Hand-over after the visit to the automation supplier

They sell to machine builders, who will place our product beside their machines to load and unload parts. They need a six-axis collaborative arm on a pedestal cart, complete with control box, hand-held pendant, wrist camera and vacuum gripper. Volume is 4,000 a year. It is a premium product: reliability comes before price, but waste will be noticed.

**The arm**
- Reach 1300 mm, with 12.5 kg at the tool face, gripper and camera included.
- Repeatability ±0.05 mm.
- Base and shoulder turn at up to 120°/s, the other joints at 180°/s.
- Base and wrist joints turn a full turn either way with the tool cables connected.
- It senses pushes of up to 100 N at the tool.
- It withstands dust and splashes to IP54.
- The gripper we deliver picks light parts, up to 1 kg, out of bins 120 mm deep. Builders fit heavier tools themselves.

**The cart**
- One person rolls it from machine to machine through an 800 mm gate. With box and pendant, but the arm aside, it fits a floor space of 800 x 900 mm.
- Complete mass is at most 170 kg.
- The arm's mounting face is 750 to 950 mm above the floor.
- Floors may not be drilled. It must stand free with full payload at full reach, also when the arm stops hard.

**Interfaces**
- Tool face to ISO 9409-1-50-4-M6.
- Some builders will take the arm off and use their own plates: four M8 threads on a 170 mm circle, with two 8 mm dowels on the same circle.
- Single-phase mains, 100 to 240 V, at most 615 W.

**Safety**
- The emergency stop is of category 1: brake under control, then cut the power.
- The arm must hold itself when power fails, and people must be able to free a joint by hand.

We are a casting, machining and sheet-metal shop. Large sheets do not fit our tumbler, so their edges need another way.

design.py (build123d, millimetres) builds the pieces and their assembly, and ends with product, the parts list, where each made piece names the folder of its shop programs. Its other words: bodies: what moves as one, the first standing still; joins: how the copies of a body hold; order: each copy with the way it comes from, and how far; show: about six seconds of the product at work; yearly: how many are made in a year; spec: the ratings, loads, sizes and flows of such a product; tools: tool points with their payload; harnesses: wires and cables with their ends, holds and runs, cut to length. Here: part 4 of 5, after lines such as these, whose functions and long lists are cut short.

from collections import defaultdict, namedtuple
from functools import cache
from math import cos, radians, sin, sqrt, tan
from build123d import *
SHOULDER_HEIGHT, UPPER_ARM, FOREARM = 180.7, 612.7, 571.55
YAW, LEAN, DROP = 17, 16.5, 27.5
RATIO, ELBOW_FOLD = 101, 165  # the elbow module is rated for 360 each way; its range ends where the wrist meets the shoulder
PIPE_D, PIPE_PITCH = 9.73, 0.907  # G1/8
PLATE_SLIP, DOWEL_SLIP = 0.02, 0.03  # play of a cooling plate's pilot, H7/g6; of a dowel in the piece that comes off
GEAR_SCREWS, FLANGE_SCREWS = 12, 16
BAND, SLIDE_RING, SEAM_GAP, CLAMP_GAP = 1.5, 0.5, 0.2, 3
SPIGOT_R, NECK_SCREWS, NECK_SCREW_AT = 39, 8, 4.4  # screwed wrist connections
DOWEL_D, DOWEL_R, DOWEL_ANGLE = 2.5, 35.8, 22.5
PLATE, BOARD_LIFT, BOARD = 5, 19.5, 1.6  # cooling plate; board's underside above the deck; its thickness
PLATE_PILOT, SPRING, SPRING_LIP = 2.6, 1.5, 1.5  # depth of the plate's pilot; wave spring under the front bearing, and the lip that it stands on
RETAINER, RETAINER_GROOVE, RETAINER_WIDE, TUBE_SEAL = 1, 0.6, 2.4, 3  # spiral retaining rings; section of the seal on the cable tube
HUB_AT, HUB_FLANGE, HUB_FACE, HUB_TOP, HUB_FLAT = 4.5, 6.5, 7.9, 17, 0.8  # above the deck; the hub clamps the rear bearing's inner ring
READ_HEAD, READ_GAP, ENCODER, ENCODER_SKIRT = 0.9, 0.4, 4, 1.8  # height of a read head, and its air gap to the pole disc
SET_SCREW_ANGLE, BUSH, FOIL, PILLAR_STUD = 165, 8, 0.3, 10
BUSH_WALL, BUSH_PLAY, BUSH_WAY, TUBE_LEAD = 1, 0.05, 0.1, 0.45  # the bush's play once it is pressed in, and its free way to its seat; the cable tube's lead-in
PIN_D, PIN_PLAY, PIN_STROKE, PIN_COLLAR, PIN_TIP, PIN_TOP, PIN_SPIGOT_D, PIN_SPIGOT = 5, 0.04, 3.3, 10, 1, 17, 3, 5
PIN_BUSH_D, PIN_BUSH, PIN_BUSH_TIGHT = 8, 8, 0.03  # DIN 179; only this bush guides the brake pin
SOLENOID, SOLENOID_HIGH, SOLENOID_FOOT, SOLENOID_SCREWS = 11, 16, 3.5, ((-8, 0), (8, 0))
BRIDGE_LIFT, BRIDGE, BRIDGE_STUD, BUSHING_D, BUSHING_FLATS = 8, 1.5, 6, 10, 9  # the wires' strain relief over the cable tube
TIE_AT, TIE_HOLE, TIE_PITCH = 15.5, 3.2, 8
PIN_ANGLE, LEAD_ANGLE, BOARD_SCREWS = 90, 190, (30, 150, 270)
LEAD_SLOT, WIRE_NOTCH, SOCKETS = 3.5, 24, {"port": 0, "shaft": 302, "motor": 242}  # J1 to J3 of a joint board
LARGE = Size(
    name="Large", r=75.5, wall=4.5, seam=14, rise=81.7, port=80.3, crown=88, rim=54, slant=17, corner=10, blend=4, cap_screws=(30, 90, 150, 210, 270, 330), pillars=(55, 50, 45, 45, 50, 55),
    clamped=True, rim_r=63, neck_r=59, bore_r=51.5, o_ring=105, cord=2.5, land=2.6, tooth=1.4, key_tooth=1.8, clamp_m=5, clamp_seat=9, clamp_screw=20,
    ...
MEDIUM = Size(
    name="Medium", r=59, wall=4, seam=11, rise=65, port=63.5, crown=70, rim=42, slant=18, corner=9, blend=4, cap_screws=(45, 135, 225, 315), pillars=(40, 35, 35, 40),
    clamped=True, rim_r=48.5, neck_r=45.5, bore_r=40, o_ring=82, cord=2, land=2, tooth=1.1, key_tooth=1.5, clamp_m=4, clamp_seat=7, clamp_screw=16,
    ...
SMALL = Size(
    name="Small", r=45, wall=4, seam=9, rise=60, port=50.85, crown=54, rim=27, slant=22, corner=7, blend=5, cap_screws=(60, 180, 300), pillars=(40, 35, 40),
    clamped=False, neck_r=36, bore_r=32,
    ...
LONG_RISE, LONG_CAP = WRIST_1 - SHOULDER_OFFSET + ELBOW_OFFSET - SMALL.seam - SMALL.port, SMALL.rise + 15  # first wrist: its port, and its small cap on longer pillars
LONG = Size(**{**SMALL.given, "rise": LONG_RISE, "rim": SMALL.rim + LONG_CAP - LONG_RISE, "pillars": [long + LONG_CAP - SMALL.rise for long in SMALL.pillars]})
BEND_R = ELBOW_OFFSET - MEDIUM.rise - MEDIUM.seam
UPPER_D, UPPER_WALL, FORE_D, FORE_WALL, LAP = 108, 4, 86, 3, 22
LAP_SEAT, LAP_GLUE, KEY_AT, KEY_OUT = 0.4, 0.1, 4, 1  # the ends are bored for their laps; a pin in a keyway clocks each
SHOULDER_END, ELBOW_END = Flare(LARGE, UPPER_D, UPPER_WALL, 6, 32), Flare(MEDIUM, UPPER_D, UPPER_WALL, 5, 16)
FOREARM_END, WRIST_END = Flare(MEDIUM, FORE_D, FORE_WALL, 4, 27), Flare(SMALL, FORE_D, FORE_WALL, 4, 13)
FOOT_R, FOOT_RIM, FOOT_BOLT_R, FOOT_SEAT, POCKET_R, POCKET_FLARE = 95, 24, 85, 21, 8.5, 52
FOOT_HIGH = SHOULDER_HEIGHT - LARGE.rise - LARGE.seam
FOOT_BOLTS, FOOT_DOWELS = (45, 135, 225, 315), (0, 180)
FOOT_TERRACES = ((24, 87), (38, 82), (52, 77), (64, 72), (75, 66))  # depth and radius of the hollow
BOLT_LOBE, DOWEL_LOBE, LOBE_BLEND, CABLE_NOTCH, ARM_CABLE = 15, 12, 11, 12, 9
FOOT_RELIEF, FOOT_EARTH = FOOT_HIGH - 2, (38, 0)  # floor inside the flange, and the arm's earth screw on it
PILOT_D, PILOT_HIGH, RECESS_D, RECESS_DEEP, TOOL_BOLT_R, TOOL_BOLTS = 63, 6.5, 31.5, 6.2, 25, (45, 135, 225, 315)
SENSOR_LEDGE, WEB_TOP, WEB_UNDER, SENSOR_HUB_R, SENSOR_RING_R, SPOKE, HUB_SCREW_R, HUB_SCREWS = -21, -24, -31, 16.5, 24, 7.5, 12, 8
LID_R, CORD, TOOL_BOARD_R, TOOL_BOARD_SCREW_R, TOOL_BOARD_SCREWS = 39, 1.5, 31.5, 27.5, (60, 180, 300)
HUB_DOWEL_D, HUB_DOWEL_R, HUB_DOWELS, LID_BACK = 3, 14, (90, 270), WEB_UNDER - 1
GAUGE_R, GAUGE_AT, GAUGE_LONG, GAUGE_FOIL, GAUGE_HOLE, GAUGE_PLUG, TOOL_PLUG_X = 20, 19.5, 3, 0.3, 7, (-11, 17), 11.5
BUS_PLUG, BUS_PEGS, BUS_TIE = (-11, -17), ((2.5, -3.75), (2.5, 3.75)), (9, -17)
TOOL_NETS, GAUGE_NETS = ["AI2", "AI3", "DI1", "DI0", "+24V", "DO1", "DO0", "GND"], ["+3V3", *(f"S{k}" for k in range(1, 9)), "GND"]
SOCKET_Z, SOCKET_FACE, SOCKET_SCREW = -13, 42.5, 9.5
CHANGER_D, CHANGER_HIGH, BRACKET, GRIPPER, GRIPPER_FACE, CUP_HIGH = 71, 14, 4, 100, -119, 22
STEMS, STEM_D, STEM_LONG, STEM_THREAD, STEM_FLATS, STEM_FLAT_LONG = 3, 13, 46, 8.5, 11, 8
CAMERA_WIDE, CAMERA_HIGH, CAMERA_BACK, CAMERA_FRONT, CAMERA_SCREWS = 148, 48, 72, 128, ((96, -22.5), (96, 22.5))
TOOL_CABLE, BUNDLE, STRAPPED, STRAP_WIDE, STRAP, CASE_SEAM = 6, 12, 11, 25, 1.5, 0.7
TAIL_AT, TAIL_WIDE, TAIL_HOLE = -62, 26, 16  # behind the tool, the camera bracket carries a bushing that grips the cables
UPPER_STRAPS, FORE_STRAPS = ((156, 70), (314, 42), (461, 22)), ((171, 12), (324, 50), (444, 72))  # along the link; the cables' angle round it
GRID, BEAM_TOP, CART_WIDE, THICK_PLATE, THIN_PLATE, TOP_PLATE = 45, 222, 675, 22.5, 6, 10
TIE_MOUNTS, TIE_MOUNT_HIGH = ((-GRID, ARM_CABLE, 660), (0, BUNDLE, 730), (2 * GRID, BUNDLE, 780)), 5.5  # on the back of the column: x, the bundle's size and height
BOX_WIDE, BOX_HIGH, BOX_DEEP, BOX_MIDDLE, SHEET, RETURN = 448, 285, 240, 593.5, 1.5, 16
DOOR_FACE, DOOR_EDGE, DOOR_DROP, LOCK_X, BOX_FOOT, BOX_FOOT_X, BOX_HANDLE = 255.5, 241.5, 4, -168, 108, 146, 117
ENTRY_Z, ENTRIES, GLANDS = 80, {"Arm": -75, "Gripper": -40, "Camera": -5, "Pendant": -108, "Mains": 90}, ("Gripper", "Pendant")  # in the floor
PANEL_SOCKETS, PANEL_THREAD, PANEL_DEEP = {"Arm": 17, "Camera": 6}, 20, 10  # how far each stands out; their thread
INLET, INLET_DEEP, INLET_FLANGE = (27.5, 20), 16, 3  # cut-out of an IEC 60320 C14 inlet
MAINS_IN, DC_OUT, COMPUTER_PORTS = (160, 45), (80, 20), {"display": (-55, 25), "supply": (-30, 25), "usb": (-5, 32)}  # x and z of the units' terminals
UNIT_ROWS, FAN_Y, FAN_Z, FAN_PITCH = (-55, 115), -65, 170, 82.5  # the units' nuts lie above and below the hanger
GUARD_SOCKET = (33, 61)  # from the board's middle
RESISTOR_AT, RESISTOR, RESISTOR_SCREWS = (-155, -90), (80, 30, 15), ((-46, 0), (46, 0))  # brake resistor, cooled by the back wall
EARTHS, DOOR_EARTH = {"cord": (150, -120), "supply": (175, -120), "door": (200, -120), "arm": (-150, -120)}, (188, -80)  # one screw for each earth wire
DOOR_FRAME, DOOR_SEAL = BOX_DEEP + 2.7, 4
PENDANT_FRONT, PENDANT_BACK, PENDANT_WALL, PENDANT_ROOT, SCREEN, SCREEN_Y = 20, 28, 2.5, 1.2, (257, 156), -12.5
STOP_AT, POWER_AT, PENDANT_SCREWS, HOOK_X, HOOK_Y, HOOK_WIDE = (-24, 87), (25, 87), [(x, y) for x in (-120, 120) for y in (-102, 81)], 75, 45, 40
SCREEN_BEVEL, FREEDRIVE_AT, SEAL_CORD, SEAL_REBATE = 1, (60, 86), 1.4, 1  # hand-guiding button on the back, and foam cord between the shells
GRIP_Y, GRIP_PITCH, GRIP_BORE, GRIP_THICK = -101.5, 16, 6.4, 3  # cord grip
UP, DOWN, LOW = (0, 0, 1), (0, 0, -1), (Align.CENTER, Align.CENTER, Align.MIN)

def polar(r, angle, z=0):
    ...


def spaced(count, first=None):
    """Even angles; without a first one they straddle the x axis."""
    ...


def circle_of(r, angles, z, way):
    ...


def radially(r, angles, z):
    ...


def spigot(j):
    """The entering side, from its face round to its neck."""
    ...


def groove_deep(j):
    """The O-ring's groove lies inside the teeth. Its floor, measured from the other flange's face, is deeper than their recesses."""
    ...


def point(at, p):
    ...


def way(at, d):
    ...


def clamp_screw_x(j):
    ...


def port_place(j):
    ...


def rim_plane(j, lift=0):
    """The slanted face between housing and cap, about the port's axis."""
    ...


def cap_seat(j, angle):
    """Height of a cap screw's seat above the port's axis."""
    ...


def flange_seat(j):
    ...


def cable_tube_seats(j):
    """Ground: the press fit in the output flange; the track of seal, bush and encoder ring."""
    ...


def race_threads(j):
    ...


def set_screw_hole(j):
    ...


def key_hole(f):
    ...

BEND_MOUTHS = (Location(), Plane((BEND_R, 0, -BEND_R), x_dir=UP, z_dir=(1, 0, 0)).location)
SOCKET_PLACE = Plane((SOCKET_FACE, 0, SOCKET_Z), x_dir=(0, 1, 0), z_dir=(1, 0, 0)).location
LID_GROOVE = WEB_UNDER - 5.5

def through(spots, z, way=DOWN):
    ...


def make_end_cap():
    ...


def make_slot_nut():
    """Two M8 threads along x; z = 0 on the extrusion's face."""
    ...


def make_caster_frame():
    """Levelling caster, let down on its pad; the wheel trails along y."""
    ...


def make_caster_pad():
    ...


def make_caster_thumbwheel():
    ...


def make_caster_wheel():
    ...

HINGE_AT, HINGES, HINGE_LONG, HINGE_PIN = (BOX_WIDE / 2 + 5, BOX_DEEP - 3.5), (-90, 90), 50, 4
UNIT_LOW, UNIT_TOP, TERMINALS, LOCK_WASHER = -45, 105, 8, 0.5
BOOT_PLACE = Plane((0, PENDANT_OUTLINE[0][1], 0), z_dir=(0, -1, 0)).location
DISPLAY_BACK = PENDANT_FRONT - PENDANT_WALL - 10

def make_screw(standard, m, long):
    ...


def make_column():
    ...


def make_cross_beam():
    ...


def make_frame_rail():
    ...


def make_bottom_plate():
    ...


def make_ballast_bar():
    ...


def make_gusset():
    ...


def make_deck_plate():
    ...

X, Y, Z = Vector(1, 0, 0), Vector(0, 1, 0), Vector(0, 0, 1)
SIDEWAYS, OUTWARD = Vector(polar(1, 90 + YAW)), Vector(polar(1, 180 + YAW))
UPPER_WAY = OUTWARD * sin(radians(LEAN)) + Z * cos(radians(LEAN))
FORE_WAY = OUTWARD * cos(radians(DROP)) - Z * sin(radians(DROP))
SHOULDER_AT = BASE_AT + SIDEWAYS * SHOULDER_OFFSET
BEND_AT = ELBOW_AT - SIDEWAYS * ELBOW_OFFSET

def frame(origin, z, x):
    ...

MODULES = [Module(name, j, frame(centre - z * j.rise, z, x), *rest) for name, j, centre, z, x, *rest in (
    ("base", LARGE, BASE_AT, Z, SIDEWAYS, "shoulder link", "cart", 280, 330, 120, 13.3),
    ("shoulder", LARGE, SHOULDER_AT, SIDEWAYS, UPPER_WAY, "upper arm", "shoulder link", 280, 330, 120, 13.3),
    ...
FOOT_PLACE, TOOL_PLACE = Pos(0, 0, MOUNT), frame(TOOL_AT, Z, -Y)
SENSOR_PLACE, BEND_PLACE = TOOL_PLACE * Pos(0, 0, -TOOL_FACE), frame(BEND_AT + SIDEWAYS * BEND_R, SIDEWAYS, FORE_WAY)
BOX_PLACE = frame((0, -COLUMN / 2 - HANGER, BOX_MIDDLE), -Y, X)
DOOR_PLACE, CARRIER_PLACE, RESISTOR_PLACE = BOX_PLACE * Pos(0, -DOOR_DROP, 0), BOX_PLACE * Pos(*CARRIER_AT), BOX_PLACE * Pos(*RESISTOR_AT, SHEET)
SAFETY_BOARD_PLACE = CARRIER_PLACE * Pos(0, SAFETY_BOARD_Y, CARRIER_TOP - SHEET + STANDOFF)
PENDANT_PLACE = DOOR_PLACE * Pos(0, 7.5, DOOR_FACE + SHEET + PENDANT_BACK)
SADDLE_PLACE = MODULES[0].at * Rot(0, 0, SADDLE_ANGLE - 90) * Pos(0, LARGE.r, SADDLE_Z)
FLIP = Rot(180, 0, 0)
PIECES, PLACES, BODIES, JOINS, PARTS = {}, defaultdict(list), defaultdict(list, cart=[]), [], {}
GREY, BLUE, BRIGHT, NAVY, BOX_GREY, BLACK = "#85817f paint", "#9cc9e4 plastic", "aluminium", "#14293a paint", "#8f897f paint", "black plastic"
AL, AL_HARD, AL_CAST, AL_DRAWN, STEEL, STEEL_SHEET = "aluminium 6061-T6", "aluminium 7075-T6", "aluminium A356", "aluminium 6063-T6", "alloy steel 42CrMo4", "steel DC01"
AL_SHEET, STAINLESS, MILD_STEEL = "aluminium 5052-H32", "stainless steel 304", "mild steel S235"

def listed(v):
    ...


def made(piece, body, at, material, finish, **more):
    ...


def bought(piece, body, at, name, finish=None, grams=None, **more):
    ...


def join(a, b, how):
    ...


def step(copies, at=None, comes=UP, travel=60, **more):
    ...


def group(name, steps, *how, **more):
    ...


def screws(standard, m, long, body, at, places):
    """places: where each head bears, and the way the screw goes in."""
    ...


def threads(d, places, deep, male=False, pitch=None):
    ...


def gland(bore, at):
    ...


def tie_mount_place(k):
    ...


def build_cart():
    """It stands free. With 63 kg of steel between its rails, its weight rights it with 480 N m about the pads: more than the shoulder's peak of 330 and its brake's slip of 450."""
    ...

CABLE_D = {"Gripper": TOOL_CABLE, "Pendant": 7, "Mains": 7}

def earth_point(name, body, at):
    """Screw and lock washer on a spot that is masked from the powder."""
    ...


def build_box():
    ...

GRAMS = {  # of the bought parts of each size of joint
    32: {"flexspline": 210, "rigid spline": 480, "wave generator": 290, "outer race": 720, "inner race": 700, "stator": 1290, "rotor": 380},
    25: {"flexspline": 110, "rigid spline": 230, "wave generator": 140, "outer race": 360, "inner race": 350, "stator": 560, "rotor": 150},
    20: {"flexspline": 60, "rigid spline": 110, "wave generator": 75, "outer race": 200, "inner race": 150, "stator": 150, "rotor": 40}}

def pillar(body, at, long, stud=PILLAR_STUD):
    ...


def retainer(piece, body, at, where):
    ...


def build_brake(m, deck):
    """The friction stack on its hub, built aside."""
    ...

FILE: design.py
def build_module(m, mouth_at):
    """One joint, built aside."""
    j, at, body, rotor, n = m.size, m.at, m.body, m.name + " rotor", m.size.name
    out, deck, grams = mouth_at * Pos(0, 0, j.seam), m.at * Pos(0, 0, j.deck), GRAMS[j.gear]
    case = made("Long housing" if j is LONG else f"{n} housing", body, at, AL_CAST, GREY)

    gear_name = f"strain wave reducer, high-torque hat type, size {j.gear}, 100:1, with crossed roller bearing, built to order with a {2 * j.gear_r} mm outer ring"
    gear = {part: bought(f"{n} {part}", on, place, gear_name, "steel", grams[part], **more) for part, on, place, more in (
        ("flexspline", body, at, {}), ("outer race", body, at, {}), ("wave generator", rotor, at, {}), ("rigid spline", m.output, out, {}),
        ("inner race", m.output, out, {"threads": threads(j.gear_m, race_threads(j).places, race_threads(j).depth)}))}
    motor_name = f"frameless servo motor {2 * j.stator_r} x {j.motor_long}, 48 V, {m.rated / RATIO / 0.8:.2f} Nm rated, {m.peak / RATIO / 0.8:.2f} Nm peak"
    stator, magnets = bought(f"{n} stator", body, at, motor_name, "copper", grams["stator"]), bought(f"{n} rotor", rotor, at, motor_name, "blackened steel", grams["rotor"])
    shaft = made(f"{n} rotor shaft", rotor, at, STEEL, "steel")
    tube_bush = bought(f"{n} tube bush", rotor, at * Pos(0, 0, j.rear_bearing), f"wrapped PTFE-lined bush ISO 3547 {j.tube_d} x {j.tube_d + 2 * BUSH_WALL} x {BUSH}", "steel", round(j.tube_d / 6))
    bearings = [[bought(f"Bearing {j.bearing} {part} ring", on, at * Pos(0, 0, z), f"BEARING {j.bearing}") for part, on in (("inner", rotor), ("outer", body))]
                for z in (j.front_bearing, j.rear_bearing)]
    spring = bought(f"{n} wave spring", body, at * Pos(0, 0, j.front_bearing - SPRING), f"wave spring washer for {j.bearing_d} mm bearings, free height 3", "steel", 2)
    plate = made(f"{n} cooling plate", body, deck, AL, BRIGHT)
    bush = bought(f"Lead grommet {j.lead_hole} mm", body, deck * Pos(polar(j.lead_r, LEAD_ANGLE, PLATE + 1)), f"flanged nylon grommet for a {j.lead_hole} mm hole", "white plastic", 0.1, material="PA6")
    clip = retainer(f"{n} bearing retainer", body, deck, f"{j.bearing_d} mm bore")
    pillars = [pillar(body, deck * Rot(0, 0, angle) * Pos(j.pillar_r, 0, PLATE), long) for angle, long in zip(j.cap_screws, j.pillars)]

    # Two-track pole discs: their field dies within 2 mm, so neither reaches the other's head. Two opposite heads cancel the output disc's run-out.
    (hub, clutch, brake_steps), disc = build_brake(m, deck), f"magnetic nonius disc {j.disc_d} mm for {j.head}, 32 and 31 pole pairs, on a steel carrier"
    motor_ring = bought(f"{n} motor encoder ring", rotor, deck * Pos(0, 0, HUB_TOP), f"{disc} for a {j.hub_d} mm hub", "blackened steel", 8)
    ring_at = at * Pos(0, 0, j.tube_top - ENCODER) * Rot(0, 0, SET_SCREW_ANGLE)
    output_ring = bought(f"{n} output encoder ring", m.output, ring_at, f"{disc}, bored to {j.track_d + PLATE_SLIP:g}", "blackened steel", 18, threads=threads(2, set_screw_hole(j).places, set_screw_hole(j).depth - 0.2))
    set_screw = bought("Set screw", m.output, ring_at * frame((cable_tube_seats(j)[1][0] / 2 + 6, 0, ENCODER / 2), X, Z), "ISO4026 M2x6")
    foil = made(f"{n} board foil", body, at * Pos(0, 0, j.board_z - FOIL), "silicone", "grey rubber")
    board = made(f"{n} joint board", body, at * Pos(0, 0, j.board_z), "FR4", "green plastic")
    pin_at, brake_name = deck * Pos(polar(j.pin_r, PIN_ANGLE)), "brake solenoid 12 V 1.5 W, with two M2 feet, two solder pins and a sprung plunger with a 3 mm bore"
    brake = [bought("Brake solenoid", body, pin_at, brake_name, "zinc steel", 12, threads=threads(2, through(SOLENOID_SCREWS, BOARD_LIFT + BOARD, UP), SOLENOID_FOOT)),
             bought("Brake plunger", m.name + " brake pin", pin_at, brake_name, "steel", 4)]
    pin = made("Brake pin", m.name + " brake pin", pin_at, STEEL, "steel")
    pin_bush = bought("Brake pin bush", body, pin_at, f"hardened and ground bush DIN 179 A {PIN_D} x {PIN_BUSH_D} x {PIN_BUSH}", "steel", 1.9)
    seal = bought(f"{n} lip seal", body, at, f"shaft seal NBR {2 * j.neck_r:g} x {2 * j.gear_r} x {j.seal_w}, moulded to order", "black rubber", j.gear, material="rubber NBR")
    input_seal, tube_seal = (bought(f"{n} {what} seal", on, at * Pos(0, 0, z), f"low-friction shaft seal NBR {bore} x {d} x {wide}", "black rubber", 2, material="rubber NBR") for what, on, z, bore, d, wide in (
        ("input", body, j.seal_top - j.input_seal[1], j.journal, *j.input_seal), ("tube", rotor, j.spline_z + 2, j.tube_d, j.tube_d + 2 * TUBE_SEAL, TUBE_SEAL)))  # keep the gear's grease from brake and board
    flange, tube = made(f"{n} output flange", m.output, out, AL_HARD, BRIGHT), made(f"{n} cable tube", m.output, out, STAINLESS, "stainless steel")
    guards = [bought(f"Tube grommet {j.tube_d - 2} mm", m.output, out * mouth, f"flanged nylon grommet for a {j.tube_d - 2} mm hole", "white plastic", 0.1, material="PA6")
              for mouth in (Pos(0, 0, spigot(j)[0][1] + 0.3) * FLIP, Pos(0, 0, j.tube_top))]  # keep the wires off both edges of the turning tube
    bridge = made(f"{n} wire bridge", body, at * Pos(0, 0, j.bridge_z), AL_SHEET, BRIGHT)
    posts = [pillar(body, at * Rot(0, 0, angle) * Pos(j.ledge_r, 0, j.board_z + BOARD), BRIDGE_LIFT, BRIDGE_STUD) for angle in BOARD_SCREWS[:2]]
    bushing = bought(f"Wire bushing {j.wires_d} mm", body, at * Pos(0, 0, j.bridge_z + BRIDGE), f"split nylon strain relief bushing for {j.wires_d} mm, {BUSHING_D} mm hole with flats", BLACK, 0.4, material="PA6")

    for a, b in ((stator, case), (magnets, shaft), (guards[0], flange), (guards[1], tube), (motor_ring, hub), (pin, brake[1])):
        join(a, b, "glue")
    for a, b in ((gear["wave generator"], shaft), (hub, shaft), (tube_bush, shaft), (tube, flange), (bush, plate), (pin_bush, plate), (bushing, bridge), (seal, case), (input_seal, case),
                 (tube_seal, gear["wave generator"]), *[(pair[0], shaft) for pair in bearings]):
        join(a, b, "press")
    join(clip, plate, "snap")
    board_screw = screws("ISO7380", 3, 8, body, at, circle_of(j.ledge_r, BOARD_SCREWS[2:], j.board_z + BOARD, DOWN))
    PARTS[m.name] = {"stator": stator, "rotor": magnets, "board": board, "board screws": board_screw[0], "plate": plate, "bushing": bushing, "brake": brake, "clutch": clutch, **gear}

    # Bearings and hub are pressed on with the bare shaft on the anvil, the wave generator with a mandrel behind the shaft's brake end: no force passes the balls.
    far = j.rise + j.crown + 40
    cartridge = [step(shaft), step(tube_bush, at), step(magnets, at, DOWN, far), step(bearings[0], at, DOWN, far),
                 *group(m.name + " plate", [step(plate), step(pin_bush, at), step(bearings[1], at, DOWN), step(clip, at, DOWN), step(bush, at)], at),
                 *group(m.name + " brake", brake_steps, at)]
    solenoid_screws = screws("ISO4762", 2, 5, body, pin_at, through(SOLENOID_SCREWS, BOARD_LIFT, UP))
    return [step(case), step(stator, at, travel=far), step(spring, at, travel=far), *group(rotor, cartridge, at, travel=far),
            step(screws("ISO4762", 3, 12, body, deck, circle_of(j.pillar_r, j.plate_screws, PLATE, DOWN)), at, travel=far), step(pillars, at, travel=far), step(input_seal, at, DOWN),
            step(gear.values(), at, DOWN), step(screws("ISO4762", j.gear_m, j.gear_screw, body, at, circle_of(j.gear_pitch_r, spaced(GEAR_SCREWS, j.gear_first), j.spline_top, UP)), at, DOWN),
            step([seal, tube_seal], at, DOWN), *group(m.name + " output", [step(flange), step(tube, at), step(guards[0], at, DOWN)], at, DOWN, far),
            step(screws("ISO4762", j.gear_m, j.gear_screw, m.output, out, circle_of(j.flange_pitch_r, spaced(FLANGE_SCREWS), flange_seat(j), UP)), at, DOWN),
            step(motor_ring, at, travel=far), step(foil, at, travel=far), *group(m.name + " board", [step(board), step(brake, at), step(solenoid_screws, at, DOWN), step(pin, at, DOWN)], at, travel=far),
            step(board_screw + posts, at, travel=far), step(output_ring, at, travel=far), step(set_screw, ring_at, X, j.r), step(guards[1], at, travel=far), step(bridge, at, travel=far),
            step(screws("ISO7380", 3, 6, body, at, circle_of(j.ledge_r, BOARD_SCREWS[:2], j.bridge_z + BRIDGE, DOWN)), at, travel=far)]


def connect(j, body, at, entering):
    """Closes a connection whose mouth lies at that place. entering: the steps that bring its two sides together."""
    seam_at = at * Pos(0, 0, j.seam)
    if j.clamped:
        middle = at * Pos(0, 0, j.half)
        steps = [step(made(f"{j.name} tapped clamp", body, middle * Rot(0, 0, 180), AL_HARD, BRIGHT), at, -Y, 90), step(made(f"{j.name} plain clamp", body, middle, AL_HARD, BRIGHT), at, Y, 90),
                 step(screws("ISO4762", j.clamp_m, j.clamp_screw, body, middle, [((s * clamp_screw_x(j), j.clamp_seat, 0), -Y) for s in (-1, 1)]), at, Y)]
    else:
        steps = [step(screws("ISO10642", 3, 10, body, at, [(p, d)]), at, -Vector(d), 20) for p, d in radially(j.r - BAND - 0.14, spaced(NECK_SCREWS, 0), NECK_SCREW_AT)]
    band = made(f"{j.name} seam band", body, seam_at, "rubber NBR", "black rubber")
    return [*entering, *steps, step(band, in_place="wound")]  # the band waits stretched on the housing and is slid over last


def face_seal(j, body, at):
    """The O-ring of a clamped connection; grease keeps it in its groove."""
    size = f"{j.o_ring}x{j.cord:g}"
    return step(bought("O ring " + size, body, at * Pos(0, 0, j.half - groove_deep(j) / 2), "ORING " + size), at, travel=20)


def grip_wires(m):
    """The bus wires are fed up the open cable tube as the two sides come together. Only then is the split bushing closed round them and pressed in."""
    return step(PARTS[m.name]["bushing"], m.at, travel=20)


def slide_ring(j, body, at):
    return made(f"{j.name} slide ring", body, at * Pos(0, 0, j.seam), "PTFE", "white plastic")


def dowel(body, at, receiver):
    pin = bought("Dowel 2.5x6", body, at * Pos(polar(DOWEL_R, DOWEL_ANGLE, -3)), "ISO2338 2.5x6")
    join(pin, receiver, "press")
    return step(pin, at, travel=20)


def build_tube(name, body, ends):
    """A tube between two flared ends; ends: (piece, flare, mouth that it enters)."""
    places = [at * Pos(0, 0, f.size.seam) for _, f, at in ends]
    flares = [made(piece, body, at, AL, BRIGHT) for (piece, _, _), at in zip(ends, places)]
    tube = made(name, body, places[0] * Pos(0, 0, ends[0][1].long), AL, BRIGHT)
    steps = [step(tube)]
    for end, (_, f, _), at in zip(flares, ends, places):
        key = bought("Dowel 2.5x6", body, at * frame(Vector(key_hole(f).places[0][0]) + X * KEY_OUT, -X, Z), "ISO2338 2.5x6")
        join(key, end, "press")
        join(tube, end, "glue")
        steps += group(end + " with key", [step(end), step(key, at, X, 20)], at, DOWN)
    return steps


def build_arm():
    base, shoulder, elbow, wrist_1, wrist_2, wrist_3 = MODULES
    port = lambda m: m.at * port_place(m.size)
    bend_mouths, foot_mouth = [BEND_PLACE * at for at in BEND_MOUTHS], FOOT_PLACE * Pos(0, 0, FOOT_HIGH)
    foot = made("Foot", "cart", FOOT_PLACE, AL, BRIGHT)
    PARTS["foot"] = gland(ARM_CABLE, FOOT_PLACE * Pos(0, 0, FOOT_TERRACES[-1][0]) * FLIP)
    order = group("foot", [step(foot), *earth_point("foot", "cart", FOOT_PLACE * Pos(*FOOT_EARTH, FOOT_RELIEF)), step(PARTS["foot"], FOOT_PLACE, DOWN, 100)], FOOT_PLACE)
    order += [step(screws("ISO4762", 8, 35, "cart", FOOT_PLACE, circle_of(FOOT_BOLT_R, FOOT_BOLTS, FOOT_SEAT, DOWN)), FOOT_PLACE, travel=100)]
    for m, at in ((base, foot_mouth), (shoulder, port(base))):
        steps = build_module(m, at) + [step(slide_ring(m.size, m.output, at), at, DOWN)]
        order += [face_seal(m.size, m.output, at), *connect(m.size, m.output, at, group(m.name + " joint", steps, at)), grip_wires(m)]

    tube = build_tube("Upper tube", "upper arm", [("Shoulder tube end", SHOULDER_END, port(shoulder)), ("Elbow tube end", ELBOW_END, port(elbow))])
    order += connect(LARGE, "upper arm", port(shoulder), [face_seal(LARGE, "upper arm", port(shoulder)), *group("upper tube", tube, port(shoulder))])
    steps = build_module(elbow, bend_mouths[0]) + [face_seal(MEDIUM, "upper arm", port(elbow))]
    order += connect(MEDIUM, "upper arm", port(elbow), group("elbow joint", steps, port(elbow), DOWN))

    def wrist(m, onward):
        steps = build_module(m, onward)
        steps.insert(1, dowel(m.body, port(m), steps[0]["put"][0]))
        return connect(SMALL, m.body, port(m), group(m.name + " joint", steps, port(m), DOWN))

    # The forearm is built aside, so that the first wrist's wires drop through the open tube and bend and hang out of its mouth.
    steps = build_tube("Forearm tube", "forearm", [("Forearm tube end", FOREARM_END, bend_mouths[1]), ("Wrist tube end", WRIST_END, port(wrist_1))]) + wrist(wrist_1, port(wrist_2))
    bend = [step(made("Elbow bend", "forearm", BEND_PLACE, AL_CAST, GREY)), *[face_seal(MEDIUM, "forearm", at) for at in bend_mouths]]
    steps += connect(MEDIUM, "forearm", bend_mouths[1], group("bend", bend, bend_mouths[1], DOWN))
    at = bend_mouths[0]
    order += [step(slide_ring(MEDIUM, "forearm", at), at, DOWN), *connect(MEDIUM, "forearm", at, group("whole forearm", steps, at, DOWN)), grip_wires(elbow)]
    for before, m, onward in ((wrist_1, wrist_2, port(wrist_3)), (wrist_2, wrist_3, SENSOR_PLACE)):
        order += [step(slide_ring(SMALL, m.body, port(m)), port(m), DOWN), *wrist(m, onward), grip_wires(before)]

    at, body = SENSOR_PLACE, "tool link"
    sensor, flange = made("Sensor body", body, at, AL_HARD, BRIGHT), made("Tool flange", body, at, AL_HARD, BRIGHT)
    o_ring = bought(f"O ring {2 * LID_R - 2}x{CORD}", body, at * Pos(0, 0, LID_GROOVE), f"ORING {2 * LID_R - 2}x{CORD}")
    gauges, socket_at = bought("Strain gauges", body, at, "foil strain gauge array, eight half bridges of 1000 ohm, with leads", "#c8862a plastic", 1, flexible=True), at * SOCKET_PLACE
    join(gauges, sensor, "glue")
    pins = [bought("Dowel 3x10", body, at * Pos(polar(HUB_DOWEL_R, angle, WEB_UNDER - 5)), "ISO2338 3x10") for angle in HUB_DOWELS]
    for pin in pins:
        join(pin, flange, "press")
    steps = [step(sensor), dowel(body, at, sensor), step(gauges, in_place="wound"), *group("tool flange", [step(flange), step(pins, at), step(o_ring, at)], at, DOWN),
             step(screws("ISO7380", 4, 12, body, at, circle_of(HUB_SCREW_R, spaced(HUB_SCREWS), WEB_TOP, DOWN)), at),
             step(made("Tool board", body, at * Pos(0, 0, SENSOR_LEDGE), "FR4", "green plastic"), at),
             step(screws("ISO7380", 3, 6, body, at, circle_of(TOOL_BOARD_SCREW_R, TOOL_BOARD_SCREWS, SENSOR_LEDGE + BOARD, DOWN)), at),
             step(bought("Tool socket", body, socket_at, "M8 flange socket, 8 pins, with gasket, leads and dust cap", "chrome", 10), socket_at),
             step(screws("ISO7380", 3, 8, body, socket_at, through([(-SOCKET_SCREW, 0), (SOCKET_SCREW, 0)], 4)), socket_at)]
    order += [step(slide_ring(SMALL, body, at), at, DOWN), *connect(SMALL, body, at, group("force sensor", steps, at, DOWN)), grip_wires(wrist_3)]

    for m in MODULES:
        j, at = m.size, m.at * Pos(0, 0, m.size.rise)
        order += [step(made(f"{j.name} cap gasket", m.body, at * rim_plane(j).location, "foam", "black rubber"), at, travel=70),
                  step(made(f"{j.name} cap", m.body, m.at * Pos(0, 0, LONG_CAP) if j is LONG else at, "PC-ABS", BLUE), at, travel=70),
                  step([bought("Cap screw", m.body, at * Pos(polar(j.pillar_r, a, cap_seat(j, a))), "button head sealing screw M3 x 8, with a seal under its head", "stainless steel",
                               threads=threads(3, [((0, 0, 0), DOWN)], 8, True)) for a in j.cap_screws], at, travel=30)]
    return order


def strap_places():
    upper = [frame(SHOULDER_AT + UPPER_WAY * along, UPPER_WAY, -SIDEWAYS) * Rot(0, 0, angle) for along, angle in UPPER_STRAPS]
    fore = [frame(BEND_AT + FORE_WAY * along, FORE_WAY, -SIDEWAYS) * Rot(0, 0, -angle) for along, angle in FORE_STRAPS]
    return upper, fore

def build_tooling():
    at, body, gripper_name, camera_name = TOOL_PLACE, "tool link", "electric vacuum gripper with built-in pump, 24 V 14 W", "depth camera in its housing, USB 5 V 3 W"
    changer = bought("Quick changer", body, at, "tool quick changer, robot side, ISO 9409-1-50-4-M6", "aluminium", 90)
    gripper = [bought("Gripper", body, at, gripper_name, "#d5d6cf paint", 810, threads=threads(PIPE_D, [((0, 0, GRIPPER_FACE), UP)], 10, pitch=PIPE_PITCH)),
               bought("Release button", body, at, gripper_name, "#2f8fc8 plastic", 4)]
    camera = [bought("Camera", body, at, camera_name, "#dcdcd2 paint", 255, threads=threads(4, through(CAMERA_SCREWS, -BRACKET), 8)), bought("Camera window", body, at, camera_name, BLACK, 5)]
    join(gripper[0], changer, "snap")
    cup = bought("Suction cup", body, at * Pos(0, 0, GRIPPER_FACE - STEMS * STEM_LONG), "suction cup 25 mm with G1/8 fitting", "#d8d8d4 plastic", 8,
                 threads=threads(PIPE_D, [((0, 0, 0), UP)], 5, True, PIPE_PITCH))
    pin = bought("Dowel 6x16", body, at * Pos(TOOL_BOLT_R, 0, -BRACKET - 7), "ISO2338 6x16")
    ends = threads(PIPE_D, [((0, 0, 2), UP)], 5, True, PIPE_PITCH) + threads(PIPE_D, [((0, 0, -STEM_LONG), UP)], STEM_THREAD, pitch=PIPE_PITCH)
    stems = [made("Suction stem", body, at * Pos(0, 0, GRIPPER_FACE - k * STEM_LONG), AL_HARD, BRIGHT, threads=ends) for k in range(STEMS)]
    join(pin, "Tool flange-1", "press")
    for upper, lower in zip([gripper[0], *stems], [*stems, cup]):
        join(lower, upper, "glue")  # a low-strength thread sealant that comes undone
    bracket = made("Camera bracket", body, at * Pos(0, 0, -BRACKET), AL, BRIGHT)
    relief = bought("Tool cable bushing", body, at * Pos(TAIL_AT, 0, 0), f"split nylon strain relief bushing for {BUNDLE} mm, {TAIL_HOLE} mm hole", BLACK, 1.5, material="PA6")
    join(relief, bracket, "press")
    order = [step(pin, at, DOWN), *group("bracket", [step(bracket), step(relief, at, travel=20)], at, DOWN), step(changer, at, DOWN),
             step(screws("ISO4762", 6, 16, body, at, circle_of(TOOL_BOLT_R, TOOL_BOLTS, -BRACKET - 4, UP)), at, DOWN),
             step(camera, at, DOWN), step(screws("ISO7380", 4, 10, body, at, through(CAMERA_SCREWS, 0)), at), step(gripper, at, DOWN),
             *[step(piece, at, DOWN) for piece in (*stems, cup)]]
    saddle = bought("Housing saddle", "shoulder link", SADDLE_PLACE, "bonded cable tie mount for round surfaces, polyamide", BLACK, 1.5, material="PA6")
    join(saddle, "Large housing-1", "glue")
    order += [step(saddle, SADDLE_PLACE, Y, 15)]
    for piece, link, tube, places in zip(("Upper strap", "Forearm strap"), ("upper arm", "forearm"), ("Upper tube-1", "Forearm tube-1"), strap_places()):
        for place in places:
            strap = bought(piece, link, place, f"hook-and-loop cable strap 25 mm, for the {link}", "black fabric", 10, material="fabric")
            join(strap, tube, "tie")  # closed by its hooks and loops
            order += [step(strap, in_place="wound")]
    return order


ORDER = build_cart()
box_steps, closing_steps = build_box()
ORDER += box_steps + build_arm() + build_tooling() + closing_steps


def axes():
    """Joints, couples and drives. Base and shoulder turn their own housing; the others turn their output."""
    joints, stops, couples, drives, bent = [], [], [], [], 90 + DROP - LEAN
    for k, m in enumerate(MODULES):
        part, line = PARTS[m.name], {"type": "hinge", "at": listed(point(m.at, Z * m.size.rise)), "axis": listed(way(m.at, Z))}
        on, moves = (m.output, m.body) if k < 2 else (m.body, m.output)
        joints += [{"name": m.name, "on": on, "moves": moves, **line, "range": [bent - ELBOW_FOLD, bent + ELBOW_FOLD] if m.name == "elbow" else [-360, 360]},
                   {"name": m.name + " rotor", "on": m.body, "moves": m.name + " rotor", **line},
                   {"name": m.name + " brake slip", "on": m.name + " rotor", "moves": m.name + " brake star", **line, "holds_by": part["clutch"]},
                   {"name": m.name + " brake", "type": "slide", "on": m.body, "moves": m.name + " brake pin", "at": listed(point(m.at, polar(m.size.pin_r, PIN_ANGLE, m.size.board_z))),
                    "axis": line["axis"], "range": [-PIN_STROKE, 0], "holds_by": part["brake"]}]
        stops += [{"joint": m.name + " brake", "at": end, "between": part["brake"]} for end in (-PIN_STROKE, 0)]
        couples += [{"follows": m.name + " rotor", "drive": m.name, "ratio": -RATIO if k < 2 else RATIO, "between": [part["wave generator"], part["flexspline" if k < 2 else "rigid spline"]], "unit": True}]
        drives += [{"joint": m.name, "by": [part["stator"], part["rotor"]], "rated": m.rated, "peak": m.peak, "speed": m.speed, "brake": True}]
    joints += [{"name": "door lock", "type": "hinge", "on": "door", "moves": "lock cam", "at": listed(point(DOOR_PLACE, (LOCK_X, 0, DOOR_FACE))), "axis": listed(-Y), "range": [0, 90],
                "holds_by": ["Lock body-1", "Lock cam-1"]},
               {"name": "box door", "type": "hinge", "on": "cart", "moves": "door", "at": listed(point(BOX_PLACE, (HINGE_AT[0], 0, HINGE_AT[1]))), "axis": listed(Z), "range": [0, 200],
                "after": {"door lock": 90}},
               {"name": "emergency stop", "type": "slide", "on": "door", "moves": "stop button", "at": listed(point(PENDANT_PLACE, (*STOP_AT, PENDANT_FRONT))), "axis": listed(Y), "range": [0, 4],
                "holds_by": ["Stop switch-1", "Stop button-1"]}]
    stops += [{"joint": "emergency stop", "at": end, "between": ["Stop switch-1", "Stop button-1"]} for end in (0, 4)]
    return {"joints": joints, "stops": stops, "couples": couples, "drives": drives}


# ================================================================ wiring
# Mains 100-240 V, 615 W: cord > C14 inlet > power supply (switch, fuse, filter); earth to its own screw in the shell, and on by wires to the supply, the door and the arm's foot.
# 48 V, 12.5 A: power supply > safety board (10 A fuse, two relays, shunt, brake chopper at 51 V) > M23 socket > arm cable > through each hollow shaft from board to board.
# A 5 A fuse on the elbow's board guards the thinner wires beyond it. The computer slows a move that would draw over 10 A in all, or 4.5 A beyond the elbow.
# The arm cable has three PTFE cores of 1.0 mm2 and a twisted, screened pair of 0.34 mm2. Its jacket ends in the foot's gland, and the same cores go on through the base joint.
# Each joint board: three-phase bridge > J3 > motor; 12 V > the monitor's switch > gate drivers and brake solenoid; 5 V for the read heads; 3.3 V for each processor.
# Tool board: 24 V, 0.6 A and six signals > tool socket; 3.3 V > strain gauges of the force sensor.
# 24 V, three times 1 A from the safety board: relays, fan and pendant; computer; gripper and terminals.
# The emergency stop is of category 1. Both contacts of the button go to the safety board: it has the motors brake on a watched ramp, and opens its relays once they stand, after 0.6 s at the latest.
# The chopper then drains the arm's bus into the brake resistor; under 41 V each board's 12 V stops and its pin falls into a star at rest.
# Loss of mains starts the same ramp, while the braking motors hold the bus up. Only a safety fault drops the pins at speed.
# The arm is delivered without a guard: two wire links in the guard's plug close both channels, and come out when a guard is wired in
BUS = (("+48V", "red"), ("GND", "black"), ("A", "white"), ("B", "blue"))
BUS_WIRES = (*[("1.0 mm2", "0.34 mm2", 10)] * 2, ("AWG16", "AWG22", 10), ("AWG20", "AWG22", 4.5), *[("AWG22", "AWG22", amps) for amps in (4.5, 4.5, 0.6)])  # power, data and amps, from the foot to the tool
PLUG_HIGH, PHASES = {"Nano-Fit": 16, "VH": 16.5}, {"U": "yellow", "V": "red", "W": "blue"}
PENDANT_NETS = (("+24V", "red", "display.1"), ("GND", "black", "display.2"), ("LINK+", "white", "display.3"), ("LINK-", "blue", "display.4"), ("STOP1A", "yellow", "stop.1"),
                ("STOP1B", "orange", "stop.2"), ("STOP2A", "green", "stop.3"), ("STOP2B", "violet", "stop.4"), ("ON1", "brown", "power.1"), ("ON2", "grey", "power.2"),
                ("FREE1", "pink", "freedrive.1"), ("FREE2", "turquoise", "freedrive.2"))
COMPUTER_NETS = (("+24V_PC", "red", "supply.1"), ("GND", "black", "supply.2"), ("LINK+", "white", "display.1"), ("A_PC", "yellow", "supply.3"), ("B_PC", "green", "supply.4"),
                 ("LINK-", "blue", "display.2"))
GRIPPER_NETS = (("+24V_IO", "red"), ("GND", "black"), ("A_IO", "white"), ("B_IO", "blue"))
GRIPPER_PINS = {"+24V_IO": 1, "A_IO": 2, "GND": 3, "B_IO": 4}  # M8, four poles, IEC 61076-2-104: the supply is on 1 and 3
ARM_PINS = {"+48V": 1, "GND": 2, "PE": 3, "A": 4, "B": 5}  # M23, five poles and earth: the third contact mates first and is bonded to the shell
SAFETY_SOCKETS = ("supply", "arm", "resistor", "pendant", "gripper", "computer", "fan", "guard", "terminals")
BASE_SLACK, SHOULDER_SLACK, ELBOW_SLACK, WRIST_SLACK = 1250, 1030, 440, 1230  # free lengths of the tool cables
BASE_LOOP = [(90, 130, 680), (80, 170, 590), (60, 240, 620), (50, 240, 760), (50, 200, 900), (58, 170, 1010), (64, 110, 1030), (55, 72, 985)]
SHOULDER_LOOP = [(54, 78, 890), (20, 130, 845), (0, 230, 760), (0, 340, 800), (0, 350, 930), (10, 270, 1010), (45, 190, 1040), (20, 145, 1100)]
ELBOW_LOOP = [(-134, 60, 1508), (-112, 0, 1553), (-142, -78, 1567), (-208, -100, 1551)]
WRIST_LOOP = [(-581, -152, 1290), (-648, -175, 1256), (-707, -180, 1297), (-733, -148, 1353), (-765, -70, 1389), (-780, 10, 1350), (-772, 45, 1275), (-730, 70, 1180),
              (-712, 110, 1115), (-725, 145, 1110), (-775, 130, 1165), (-815, 85, 1255), (-819, 35, 1295), (-817, 5, 1268)]
SPARE_LOOP = [(-65, -198, 300), (-10, -185, 262), (70, -175, 275), (95, -160, 360), (20, -150, 425), (-60, -140, 390), (-80, -140, 300), (-150, -110, 260), (-165, 40, 330),
              (-110, 135, 450), (-50, 125, 600)]
PENDANT_LOOP = [(30, -412, 385), (105, -420, 316), (125, -420, 190), (30, -420, 105), (-90, -410, 200), (-90, -345, 292)]
COIL_AT, COIL_SIZE, COIL_TURNS, COIL_PITCH = (20, -263, BEAM_TOP + THIN_PLATE + 9), (106, 52), 6.75, 7.6  # the pendant's spare cable, on the deck
PENDANT_CABLE = 4500
GRIPPER_LOOP = ((TAIL_AT, 20, -80), (TAIL_AT, 80, -115), (TAIL_AT, 120, -80), (TAIL_AT, 95, -35))
GUARD_LOOP = ((-8, 0, 37), (0, 0, 45), (8, 0, 37))
TOOL_SLACK = ((16, -16, 4), (23, -7, 10), (22, 5, 13), (13, 12, 12), (3, 7, 12))


def lay(at, *spots):
    return [[round(c, 1) for c in point(at, p)] for p in spots]


def spare_coil():
    turns = [k / 12 for k in range(round(12 * COIL_TURNS) + 1)]
    return lay(Pos(COIL_AT), *[(COIL_SIZE[0] * sin(radians(360 * t)), -COIL_SIZE[1] * cos(radians(360 * t)), COIL_PITCH * t) for t in turns])


def end(on, by, at, spot, out, row=X, **more):
    return {"on": on, "by": by, "at": listed(point(at, spot)), "out": listed(way(at, out)), "row": listed(way(at, row)), **more}


def hold(by, at, spot, along):
    return {**({"by": by} if by else {}), "at": listed(point(at, spot)), "along": listed(way(at, along))}


def box_hold(name):
    return hold(PARTS[name], BOX_PLACE, (ENTRIES[name], -BOX_HIGH / 2 - 6, ENTRY_Z), -Y)


def socket_end(name, by, out, **more):
    """At a socket in the box's floor, so far out of it; inside, if negative."""
    return end(PARTS[name], by, BOX_PLACE, (ENTRIES[name], -BOX_HIGH / 2 - out, ENTRY_Z), -Y if out > 0 else Y, **more)


def safety_ref(what):
    return f"J{SAFETY_SOCKETS.index(what) + 1}"


def safety_end(what, **more):
    return {"board": "Safety board-1", "ref": safety_ref(what), **more}


def computer_end(port, by):
    x, z = COMPUTER_PORTS[port]
    return end("Computer-1", by, BOX_PLACE, (x, UNIT_LOW + TERMINALS, z), -Y)


def shaft_way(m):
    """Plug, way and holds: from beside the shaft over to the strain relief, down the cable tube and out of the output flange."""
    j, angle = m.size, SOCKETS["shaft"]
    plug = {"board": PARTS[m.name]["board"], "ref": "J2", "fitted_in_place": True, "keyed": "same pins as J1; each reaches only its own"}
    arch = lay(m.at, polar(j.socket_r / 2, angle, j.board_z + BOARD + PLUG_HIGH[j.plugs[1]] + 0.4 * j.socket_r))
    return plug, lay(m.at, (0, 0, j.tube_top / 2), (0, 0, j.tube_z)), (hold(PARTS[m.name]["bushing"], m.at, (0, 0, j.bridge_z + BRIDGE), Z), [j.arch_long, *arch])


def port_way(m, tied=True):
    """From beside the notch, over to a tie at the cooling plate, down and out of the port."""
    j = m.size
    top, notch = j.board_z + BOARD + PLUG_HIGH[j.plugs[0]], j.ledge_r + 7
    plug = {"board": PARTS[m.name]["board"], "ref": "J1", "keyed": "same pins as J2; each reaches only its own"}
    tie = hold(None, m.at, (notch, 0, j.deck + TIE_AT), Z) | {"tie": PARTS[m.name]["plate"]}
    arch = lay(m.at, ((j.socket_r + notch) / 2, 0, top + (notch - j.socket_r) / 2))
    if not tied:
        return plug, arch + lay(m.at, (notch + 1.5, 0, top - 2), (notch + 5.5, 0, j.rise + 6)), None
    return plug, lay(m.at, (j.port - 3, 0, j.rise)), (tie, [j.tie_long, *arch])


def link(k, name, first, middle, second, long):
    """The bus from one board to the next."""
    harness, stops = {"name": name, "ends": {}, "holds": {}, "runs": [], "wires": bus_wires(k, "a", "b", "FUSED" if name == "Forearm" else None)}, []
    for side, (plug, _, tied) in zip("ab", (first, second)):
        harness["ends"][side] = plug
        stops += [side + " tie" * bool(tied)]
        if tied:
            harness["holds"][stops[-1]] = tied[0]
            harness["runs"] += [[side, *tied[1], stops[-1]]]
    harness["runs"] += [{"via": [stops[0], long, *first[1], *middle, *second[1][::-1], stops[1]], **({"cover": "ties"} if name == "Upper arm" else {})}]
    return harness


def bus_wires(k, first, second, source=None, pins=None):
    """source: the net that feeds the 48 V wire, where a fuse or relay lies before it. pins: those of the second end, where a standard sets them."""
    power, data, amps = BUS_WIRES[k]
    return [[f"{source}>{net}" if source and pin == 1 else net, f"{first}.{pin}", f"{second}.{pins[net] if pins else pin}", f"{power if pin < 3 else data} {colour} PTFE flex", amps if pin < 3 else 0.05]
            for pin, (net, colour) in enumerate(BUS, 1)]


def arm_harnesses():
    """Inside the arm"""
    base, shoulder, elbow, wrist_1, wrist_2, wrist_3 = MODULES
    board_at = SENSOR_PLACE * Pos(0, 0, SENSOR_LEDGE + BOARD)
    tool = ({"board": "Tool board-1", "ref": "J1", "out": listed(way(board_at, X))}, lay(board_at, *TOOL_SLACK), (hold(None, board_at, (*BUS_TIE, 2.2), X) | {"tie": "Tool board-1"}, [8]))
    upper = lay(Location(), *[SHOULDER_AT + UPPER_WAY * along for along in (120, UPPER_ARM - 110)])
    fore = lay(BEND_PLACE, (0, 0, -0.1 * BEND_R), (0.3 * BEND_R, 0, -0.7 * BEND_R), (BEND_R + 20, 0, -BEND_R), (FOREARM - 80, 0, -BEND_R))
    links = (("Base to shoulder", port_way(base), [], shaft_way(shoulder), 212), ("Upper arm", port_way(shoulder), upper, port_way(elbow, False), 630),
             ("Forearm", shaft_way(elbow), fore, port_way(wrist_1), 722), ("Wrist 1 to 2", shaft_way(wrist_1), [], port_way(wrist_2), 135),
             ("Wrist 2 to 3", shaft_way(wrist_2), [], port_way(wrist_3), 135), ("Wrist 3 to tool", shaft_way(wrist_3), [], tool, 180))
    result = [link(k, *words) for k, words in enumerate(links, 1)]
    benches = [PARTS[m.name]["board screws"] for m in (base, shoulder, wrist_1, wrist_2, wrist_3)] + ["Tool socket-1"]
    for harness, bench, far_end, m in zip(result, benches, "bbaaaa", (shoulder, elbow, elbow, wrist_1, wrist_2, wrist_3)):
        harness["after"] = bench  # one end is fitted on the bench, through the open port; the other once the next joint is on
        for far in (harness["ends"][far_end], harness["holds"].get(far_end + " tie", {})):
            far["after"] = PARTS[m.name]["bushing"]
    for m in MODULES:
        j, top = m.size, m.size.board_z + BOARD + PLUG_HIGH[m.size.plugs[2]]
        start, plug = Vector(polar(j.lead_r, LEAD_ANGLE, top)), Vector(polar(j.socket_r, SOCKETS["motor"], top))
        result += [{"name": m.name.capitalize() + " motor", "after": PARTS[m.name]["board screws"],
                    "ends": {"motor": end(PARTS[m.name]["stator"], "lead", m.at, polar(j.lead_r, LEAD_ANGLE, j.stator_z + j.motor_long), Z), "board": {"board": PARTS[m.name]["board"], "ref": "J3", "fitted_in_place": True}},
                    "runs": [["motor", j.lead_long, *lay(m.at, start, (start + plug) / 2 + Z * (plug - start).length / 2), "board"]],
                    "wires": [[phase, f"motor.{pin}", f"board.{pin}", f"AWG{j.lead_awg} {PHASES[phase]} PTFE", m.amps / j.leads.count(phase)] for pin, phase in enumerate(j.leads, 1)]}]
    at, colours, above = SENSOR_PLACE, ("white", "brown", "green", "yellow", "grey", "pink", "blue", "red", "violet", "black"), SENSOR_LEDGE + 10
    for name, start, ref, nets, run in (
            ("Tool socket", end("Tool socket-1", "lead", at * SOCKET_PLACE, (0, 0, -11), DOWN), "J2", TOOL_NETS, [16]),
            ("Strain gauges", end("Strain gauges-1", "lead", at, (0, GAUGE_R, WEB_TOP + GAUGE_FOIL), UP), "J3", GAUGE_NETS, [32, *lay(at, (0, GAUGE_R, above), (GAUGE_PLUG[0] / 2, GAUGE_R, above + 5))])):
        result += [{"name": name, "after": "Tool socket-1", "ends": {"a": start, "b": {"board": "Tool board-1", "ref": ref, "fitted_in_place": True}}, "runs": [["a", *run, "b"]],
                    "wires": [[net, f"a.{pin}", f"b.{pin}", f"AWG28 {colour} PTFE", 0.6 if ref == "J2" else 0.01] for pin, (net, colour) in enumerate(zip(nets, colours), 1)]}]

    ceiling, (plug, down, (relief, arch)), later = FOOT_TERRACES[-1][0], shaft_way(base), {"after": PARTS[base.name]["bushing"]}
    power, data, amps = BUS_WIRES[0]
    cores = [[net, str(ARM_PINS[net]), str(pin), f"{colour} {data if net in 'AB' else power}", amps if pin < 3 else 0.05] for pin, (net, colour) in enumerate((*BUS, ("PE", "green-yellow")), 1)]
    result += [{"name": "Arm cable", "after": PARTS["foot"],  # clamped and earthed in the foot on the bench
                "ends": {"box": socket_end("Arm", "M23 6", PANEL_SOCKETS["Arm"]) | later, "strip": hold("strip", FOOT_PLACE, (0, 0, ceiling - 5), Z), "board": plug | later,
                         "earth": end(PARTS["foot earth"], "ring M4", FOOT_PLACE, (*FOOT_EARTH, FOOT_RELIEF + LOCK_WASHER), -X, Z)},
                "holds": {"column": column_tie(0) | later, "foot": hold(PARTS["foot"], FOOT_PLACE, (0, 0, ceiling - 12), Z), "relief": relief | later},
                "runs": [["box", 1340, *map(list, SPARE_LOOP), "column", 390, *lay(FOOT_PLACE, (-35, 165, -60), (-5, 140, 3), (0, 85, 6), (0, 15, 18)),
                          "foot", 7, "strip", 190, *down[::-1], "relief", *arch, "board"], ["strip", 46, "earth"]],
                "cables": [{"kind": "3x1.0 + 2x0.34 screened PTFE robot cable with a twisted pair", "d": ARM_CABLE, "from": "box", "to": "strip", "cores": cores}],
                "wires": bus_wires(0, "strip", "board") + [["PE", "strip.5", "earth.1", f"{power} green-yellow PTFE flex"]]}]
    return result


def column_tie(k):
    return hold(None, tie_mount_place(k), (0, TIE_MOUNT_HIGH + TIE_MOUNTS[k][1] / 2, 0), Z) | {"tie": f"Tie mount-{k + 1}"}


def box_harnesses():
    """Inside the box and the pendant"""
    at, after, floor, pendant = BOX_PLACE, PARTS["boxed"], -BOX_HIGH / 2, PENDANT_PLACE
    mains, squeezed = (("L", "brown"), ("N", "blue"), ("PE", "green-yellow")), (GRIP_BORE - CABLE_D["Pendant"]) / 2
    under = lambda spot: (spot[0], UNIT_LOW, spot[1])
    earth = lambda name, out: end(PARTS[name + " earth"], "ring M4", at, (*EARTHS[name], SHEET + LOCK_WASHER), out, Z)
    return [
        {"name": "Mains cord", "after": after,
         "ends": {"wall": {"by": "open", "at": [420, 420, 3.5], "out": [0, -1, 0]}, "inlet": socket_end("Mains", "C13", INLET_FLANGE)},
         "runs": [["wall", 975, [390, 230, 3.5], [290, 40, 3.5], [190, -130, 150], [105, -198, 340], "inlet"]],
         "cables": [{"kind": "3x1.0 mains cord", "d": CABLE_D["Mains"], "from": "wall", "to": "inlet", "cores": [[net, str(pin), str(pin), colour, 6] for pin, (net, colour) in enumerate(mains, 1)]}]},
        {"name": "Mains", "after": after,
         "ends": {"inlet": socket_end("Mains", "spade 4.8", -INLET_DEEP, pitch=8), "supply": end("Supply terminals-1", "ferrule", at, under(MAINS_IN), -Y, pitch=7.5),
                  "earth": earth("cord", -X), "bond": earth("supply", Y)},
         "runs": [{"via": ["inlet", 115, "supply"], "cover": "sleeve"}, {"via": ["inlet", 140, *lay(at, (85, -85, 45)), "earth"], "cover": "sleeve"}, ["supply", 85, "bond"]],
         "wires": [[net, f"inlet.{pin}", f"supply.{pin}" if pin < 3 else "earth.1", f"1.0 mm2 {colour} 600 V", 6] for pin, (net, colour) in enumerate(mains, 1)]
         + [["PE", "bond.1", "supply.3", "1.0 mm2 green-yellow 600 V"]]},
        {"name": "Arm socket", "after": after,
         "ends": {"socket": socket_end("Arm", "lead", -PANEL_DEEP), "board": safety_end("arm", fitted_in_place=True), "earth": earth("arm", X)},
         "runs": [["socket", 105, "board"], ["socket", 130, *lay(at, (-85, -105, 45)), "earth"]],
         "wires": bus_wires(0, "board", "socket", "ARM", ARM_PINS) + [["PE", f"socket.{ARM_PINS['PE']}", "earth.1", "1.5 mm2 green-yellow flex"]]},
        {"name": "Camera socket", "after": after, "ends": {"socket": socket_end("Camera", "lead", -PANEL_DEEP), "computer": computer_end("usb", "USB-A")},
         "runs": [["socket", 95, "computer"]], "cables": [{"kind": "USB 3 cable", "d": 5, "from": "socket", "to": "computer", "amps": 0.6}]},
        {"name": "Computer", "after": after,
         "ends": {"board": safety_end("computer"), "supply": computer_end("supply", "pluggable 3.81 4"), "display": computer_end("display", "JST PH 2")},
         "runs": [{"via": ["board", 130, *lay(at, (-20, -88, 55)), "supply"], "cover": "twisted"}, {"via": ["board", 135, *lay(at, (-26, -76, 70), (-48, -78, 40)), "display"], "cover": "twisted"}],
         "wires": [[net, f"board.{pin}", to, f"AWG24 {colour}", 0.65 if pin < 3 else 0.05] for pin, (net, colour, to) in enumerate(COMPUTER_NETS, 1)]},
        {"name": "Brake resistor", "after": after,
         "ends": {"resistor": end("Brake resistor-1", "lead", RESISTOR_PLACE, (RESISTOR[0] / 2 - 10, 0, RESISTOR[2]), UP), "board": safety_end("resistor")},
         "runs": [["resistor", 100, "board"]], "wires": [[net, f"resistor.{pin}", f"board.{pin}", "AWG18 white silicone", 4.3] for pin, net in enumerate(("ARM", "DUMP"), 1)]},
        {"name": "Guard links", "after": after, "ends": {side: safety_end("guard", fitted_in_place=True, keyed="both ends are in one plug") for side in ("feed", "back")},
         "runs": [["feed", 60, *lay(SAFETY_BOARD_PLACE * Pos(*GUARD_SOCKET), *GUARD_LOOP), "back"]],
         "wires": [[f"GUARD{k}A>GUARD{k}B", f"feed.{2 * k - 1}", f"back.{2 * k}", "0.5 mm2 yellow flex", 0.01] for k in (1, 2)]},
        {"name": "Door earth", "after": after,
         "ends": {"shell": earth("door", Y), "door": end(PARTS["door leaf earth"], "ring M4", DOOR_PLACE, (*DOOR_EARTH, DOOR_FRAME - LOCK_WASHER), -X, DOWN)},
         "runs": [["shell", 440, *lay(at, (200, -85, 40), (182, -118, 125), (145, -122, 190), (125, -95, 225)), "door"]], "wires": [["PE", "shell.1", "door.1", "1.5 mm2 green-yellow flex"]]},
        {"name": "48 V link", "after": after,
         "ends": {"supply": end("Supply terminals-1", "ferrule", at, under(DC_OUT), -Y, pitch=7.5), "board": safety_end("supply")},
         "runs": [{"via": ["supply", 150, *lay(at, (48, UNIT_LOW - 46, 48)), "board"], "cover": "sleeve"}],
         "wires": [[net, f"supply.{pin}", f"board.{pin}", f"2.5 mm2 {colour}", 12] for pin, (net, colour) in enumerate(BUS[:2], 1)]},
        {"name": "Fan", "after": after,
         "ends": {"fan": end("Fan-1", "lead", at, (BOX_WIDE / 2 - SHEET - 25, -30, FAN_Z - 40), -X, Y), "board": safety_end("fan")},
         "runs": [{"via": ["fan", 270, "board"], "cover": "twisted"}], "wires": [["+24V", "fan.1", "board.1", "AWG24 red", 0.1], ["GND", "fan.2", "board.2", "AWG24 black", 0.1]]},
        {"name": "Pendant cable", "after": "Cable boot-1",
         "ends": {"box": safety_end("pendant", fitted_in_place=True, after="@pendant"), "strip": hold("strip", pendant, (0, GRIP_Y + 15, squeezed), Y) | {"body": "door"},
                  "display": end("Display-1", "JST PH 4", pendant, (30, -40, DISPLAY_BACK), DOWN), "stop": end("Stop switch-1", "solder", pendant, (*STOP_AT, PENDANT_FRONT - 26), DOWN, pitch=4),
                  "power": end("Power button-1", "solder", pendant, (*POWER_AT, PENDANT_FRONT - 16), DOWN, pitch=5),
                  "freedrive": end("Freedrive button-1", "solder", pendant, (*FREEDRIVE_AT, 16 - PENDANT_BACK), UP, pitch=5)},
         "holds": {"gland": box_hold("Pendant") | {"after": "@pendant"}, "boot": hold("Cable boot-1", pendant * BOOT_PLACE, (0, 0, 18), Z),
                   "grip": hold("Cord grip-1", pendant, (0, GRIP_Y, squeezed), Y), "tape": hold("tape", pendant, (0, 20, DISPLAY_BACK - 1.8), Y) | {"on": "Display-1"}},
         "runs": [["box", 120, "gland", PENDANT_CABLE, [-100, -215, 350], [-75, -268, 268], *spare_coil(), *map(list, PENDANT_LOOP[::-1]), "boot", 28.5, "grip", 15, "strip"],
                  ["strip", 70, *lay(pendant, (20, -55, -10)), "display"], ["strip", 113, "tape"], ["tape", 115, *lay(pendant, (45, 68, 0)), "freedrive"],
                  ["tape", 90, *lay(pendant, (-20, 72, -18)), "stop"], ["tape", 85, *lay(pendant, (21, 73, -10)), "power"]],
         "cables": [{"kind": "12x0.14 screened twisted-pair cable", "d": CABLE_D["Pendant"], "from": "box", "to": "strip",
                     "cores": [[net, str(pin), str(pin), colour, 0.35] for pin, (net, colour, _) in enumerate(PENDANT_NETS, 1)]}],
         "wires": [[net, f"strip.{pin}", to, f"0.14 mm2 {colour}", 0.35] for pin, (net, colour, to) in enumerate(PENDANT_NETS, 1)]}]


def tool_cables():
    """Gripper and camera, strapped along the outside of the arm."""
    # The wrist's loop is taped, and a bushing in the camera bracket keeps its pull from both plugs
    upper, fore = strap_places()
    straps = {f"{piece} {k}": hold(f"{piece}-{k}", at, ((tube_d + STRAPPED) / 2, 0, 0), Z)
              for piece, tube_d, places in (("Upper strap", UPPER_D, upper), ("Forearm strap", FORE_D, fore)) for k, at in enumerate(places, 1)}
    at, here = TOOL_PLACE, Location()
    return {"name": "Tool cables", "after": "Forearm strap-3",
            "ends": {"io": safety_end("gripper", fitted_in_place=True), "usb": socket_end("Camera", "USB-A", PANEL_SOCKETS["Camera"]),
                     "gripper": end("Gripper-1", "M8 4", at, (-GRIPPER / 2, 25, -42), -X, Z, exit=[1, 0, 0.3]),
                     "camera": end("Camera-1", "USB-C", at, (CAMERA_BACK + 25, -CAMERA_WIDE / 2, -BRACKET - CAMERA_HIGH / 2), -Y, Z, exit=listed(Y))},
            "holds": {"gripper gland": box_hold("Gripper"), "join": hold(None, here, (10, -204, 340), (1, 0, -1)), "riser": column_tie(1), "column": column_tie(2), **straps,
                      "saddle": hold(None, SADDLE_PLACE, (0, TIE_MOUNT_HIGH + BUNDLE / 2, 0), DOWN) | {"tie": "Housing saddle-1"},
                      "tool": hold("Tool cable bushing-1", at, (TAIL_AT, 0, -BRACKET / 2), DOWN)},
            "runs": [["io", 118, "gripper gland", 125, "join"], ["usb", 88, "join"],
                     ["join", 825, [150, -150, 300], [160, -20, 360], [140, 120, 430], [50, 140, 510], [5, 128, 640], "riser", 190, [45, 124, 822], "column", BASE_SLACK, *map(list, BASE_LOOP),
                      "saddle", SHOULDER_SLACK, *map(list, SHOULDER_LOOP), "Upper strap 1", 163, "Upper strap 2", 151,
                      "Upper strap 3", ELBOW_SLACK, *map(list, ELBOW_LOOP), "Forearm strap 1", 159, "Forearm strap 2", 124, "Forearm strap 3"],
                     {"via": ["Forearm strap 3", WRIST_SLACK, *map(list, WRIST_LOOP), "tool"], "cover": "tape"},
                     ["tool", 330, *lay(at, *GRIPPER_LOOP), "gripper"], ["tool", 245, *lay(at, (TAIL_AT, -45, -38), (10, -90, -28)), "camera"]],
            "cables": [{"kind": "4x0.34 screened robot cable", "d": TOOL_CABLE, "from": "io", "to": "gripper",
                        "cores": [[net, str(pin), str(GRIPPER_PINS[net]), colour, 0.6] for pin, (net, colour) in enumerate(GRIPPER_NETS, 1)]},
                       {"kind": "black USB 3 robot cable", "d": TOOL_CABLE, "from": "usb", "to": "camera", "amps": 0.6}]}


def harnesses():
    return [*box_harnesses(), *arm_harnesses(), tool_cables()]


def copies(name, piece):
    return [at * piece for at in PLACES[name]]


if __name__ == "__main__":
    assembly = Compound(children=[
        *copies("Frame rail", make_frame_rail()),  # Frame rail
        *copies("Cross beam", make_cross_beam()),  # Cross beam
        *copies("Bottom plate", make_bottom_plate()),  # Bottom plate
        *copies("Column", make_column()),  # Column
        *copies("Socket screw M8x30", make_screw("ISO4762", 8, 30)),  # Socket screw M8x30
        *copies("Slot nut", make_slot_nut()),  # Slot nut
        *copies("Socket screw M8x25", make_screw("ISO4762", 8, 25)),  # Socket screw M8x25
        *copies("Ballast bar", make_ballast_bar()),  # Ballast bar
        *copies("Socket screw M12x120", make_screw("ISO4762", 12, 120)),  # Socket screw M12x120
        *copies("Gusset", make_gusset()),  # Gusset
        *copies("Deck plate", make_deck_plate()),  # Deck plate
        *copies("Beam end cap", make_end_cap()),  # Beam end cap
        *copies("Button screw M8x18", make_screw("ISO7380", 8, 18)),  # Button screw M8x18
        *copies("Caster frame", make_caster_frame()),  # Caster frame
        *copies("Caster pad", make_caster_pad()),  # Caster pad
        *copies("Caster thumbwheel", make_caster_thumbwheel()),  # Caster thumbwheel
        *copies("Caster wheel", make_caster_wheel()),  # Caster wheel
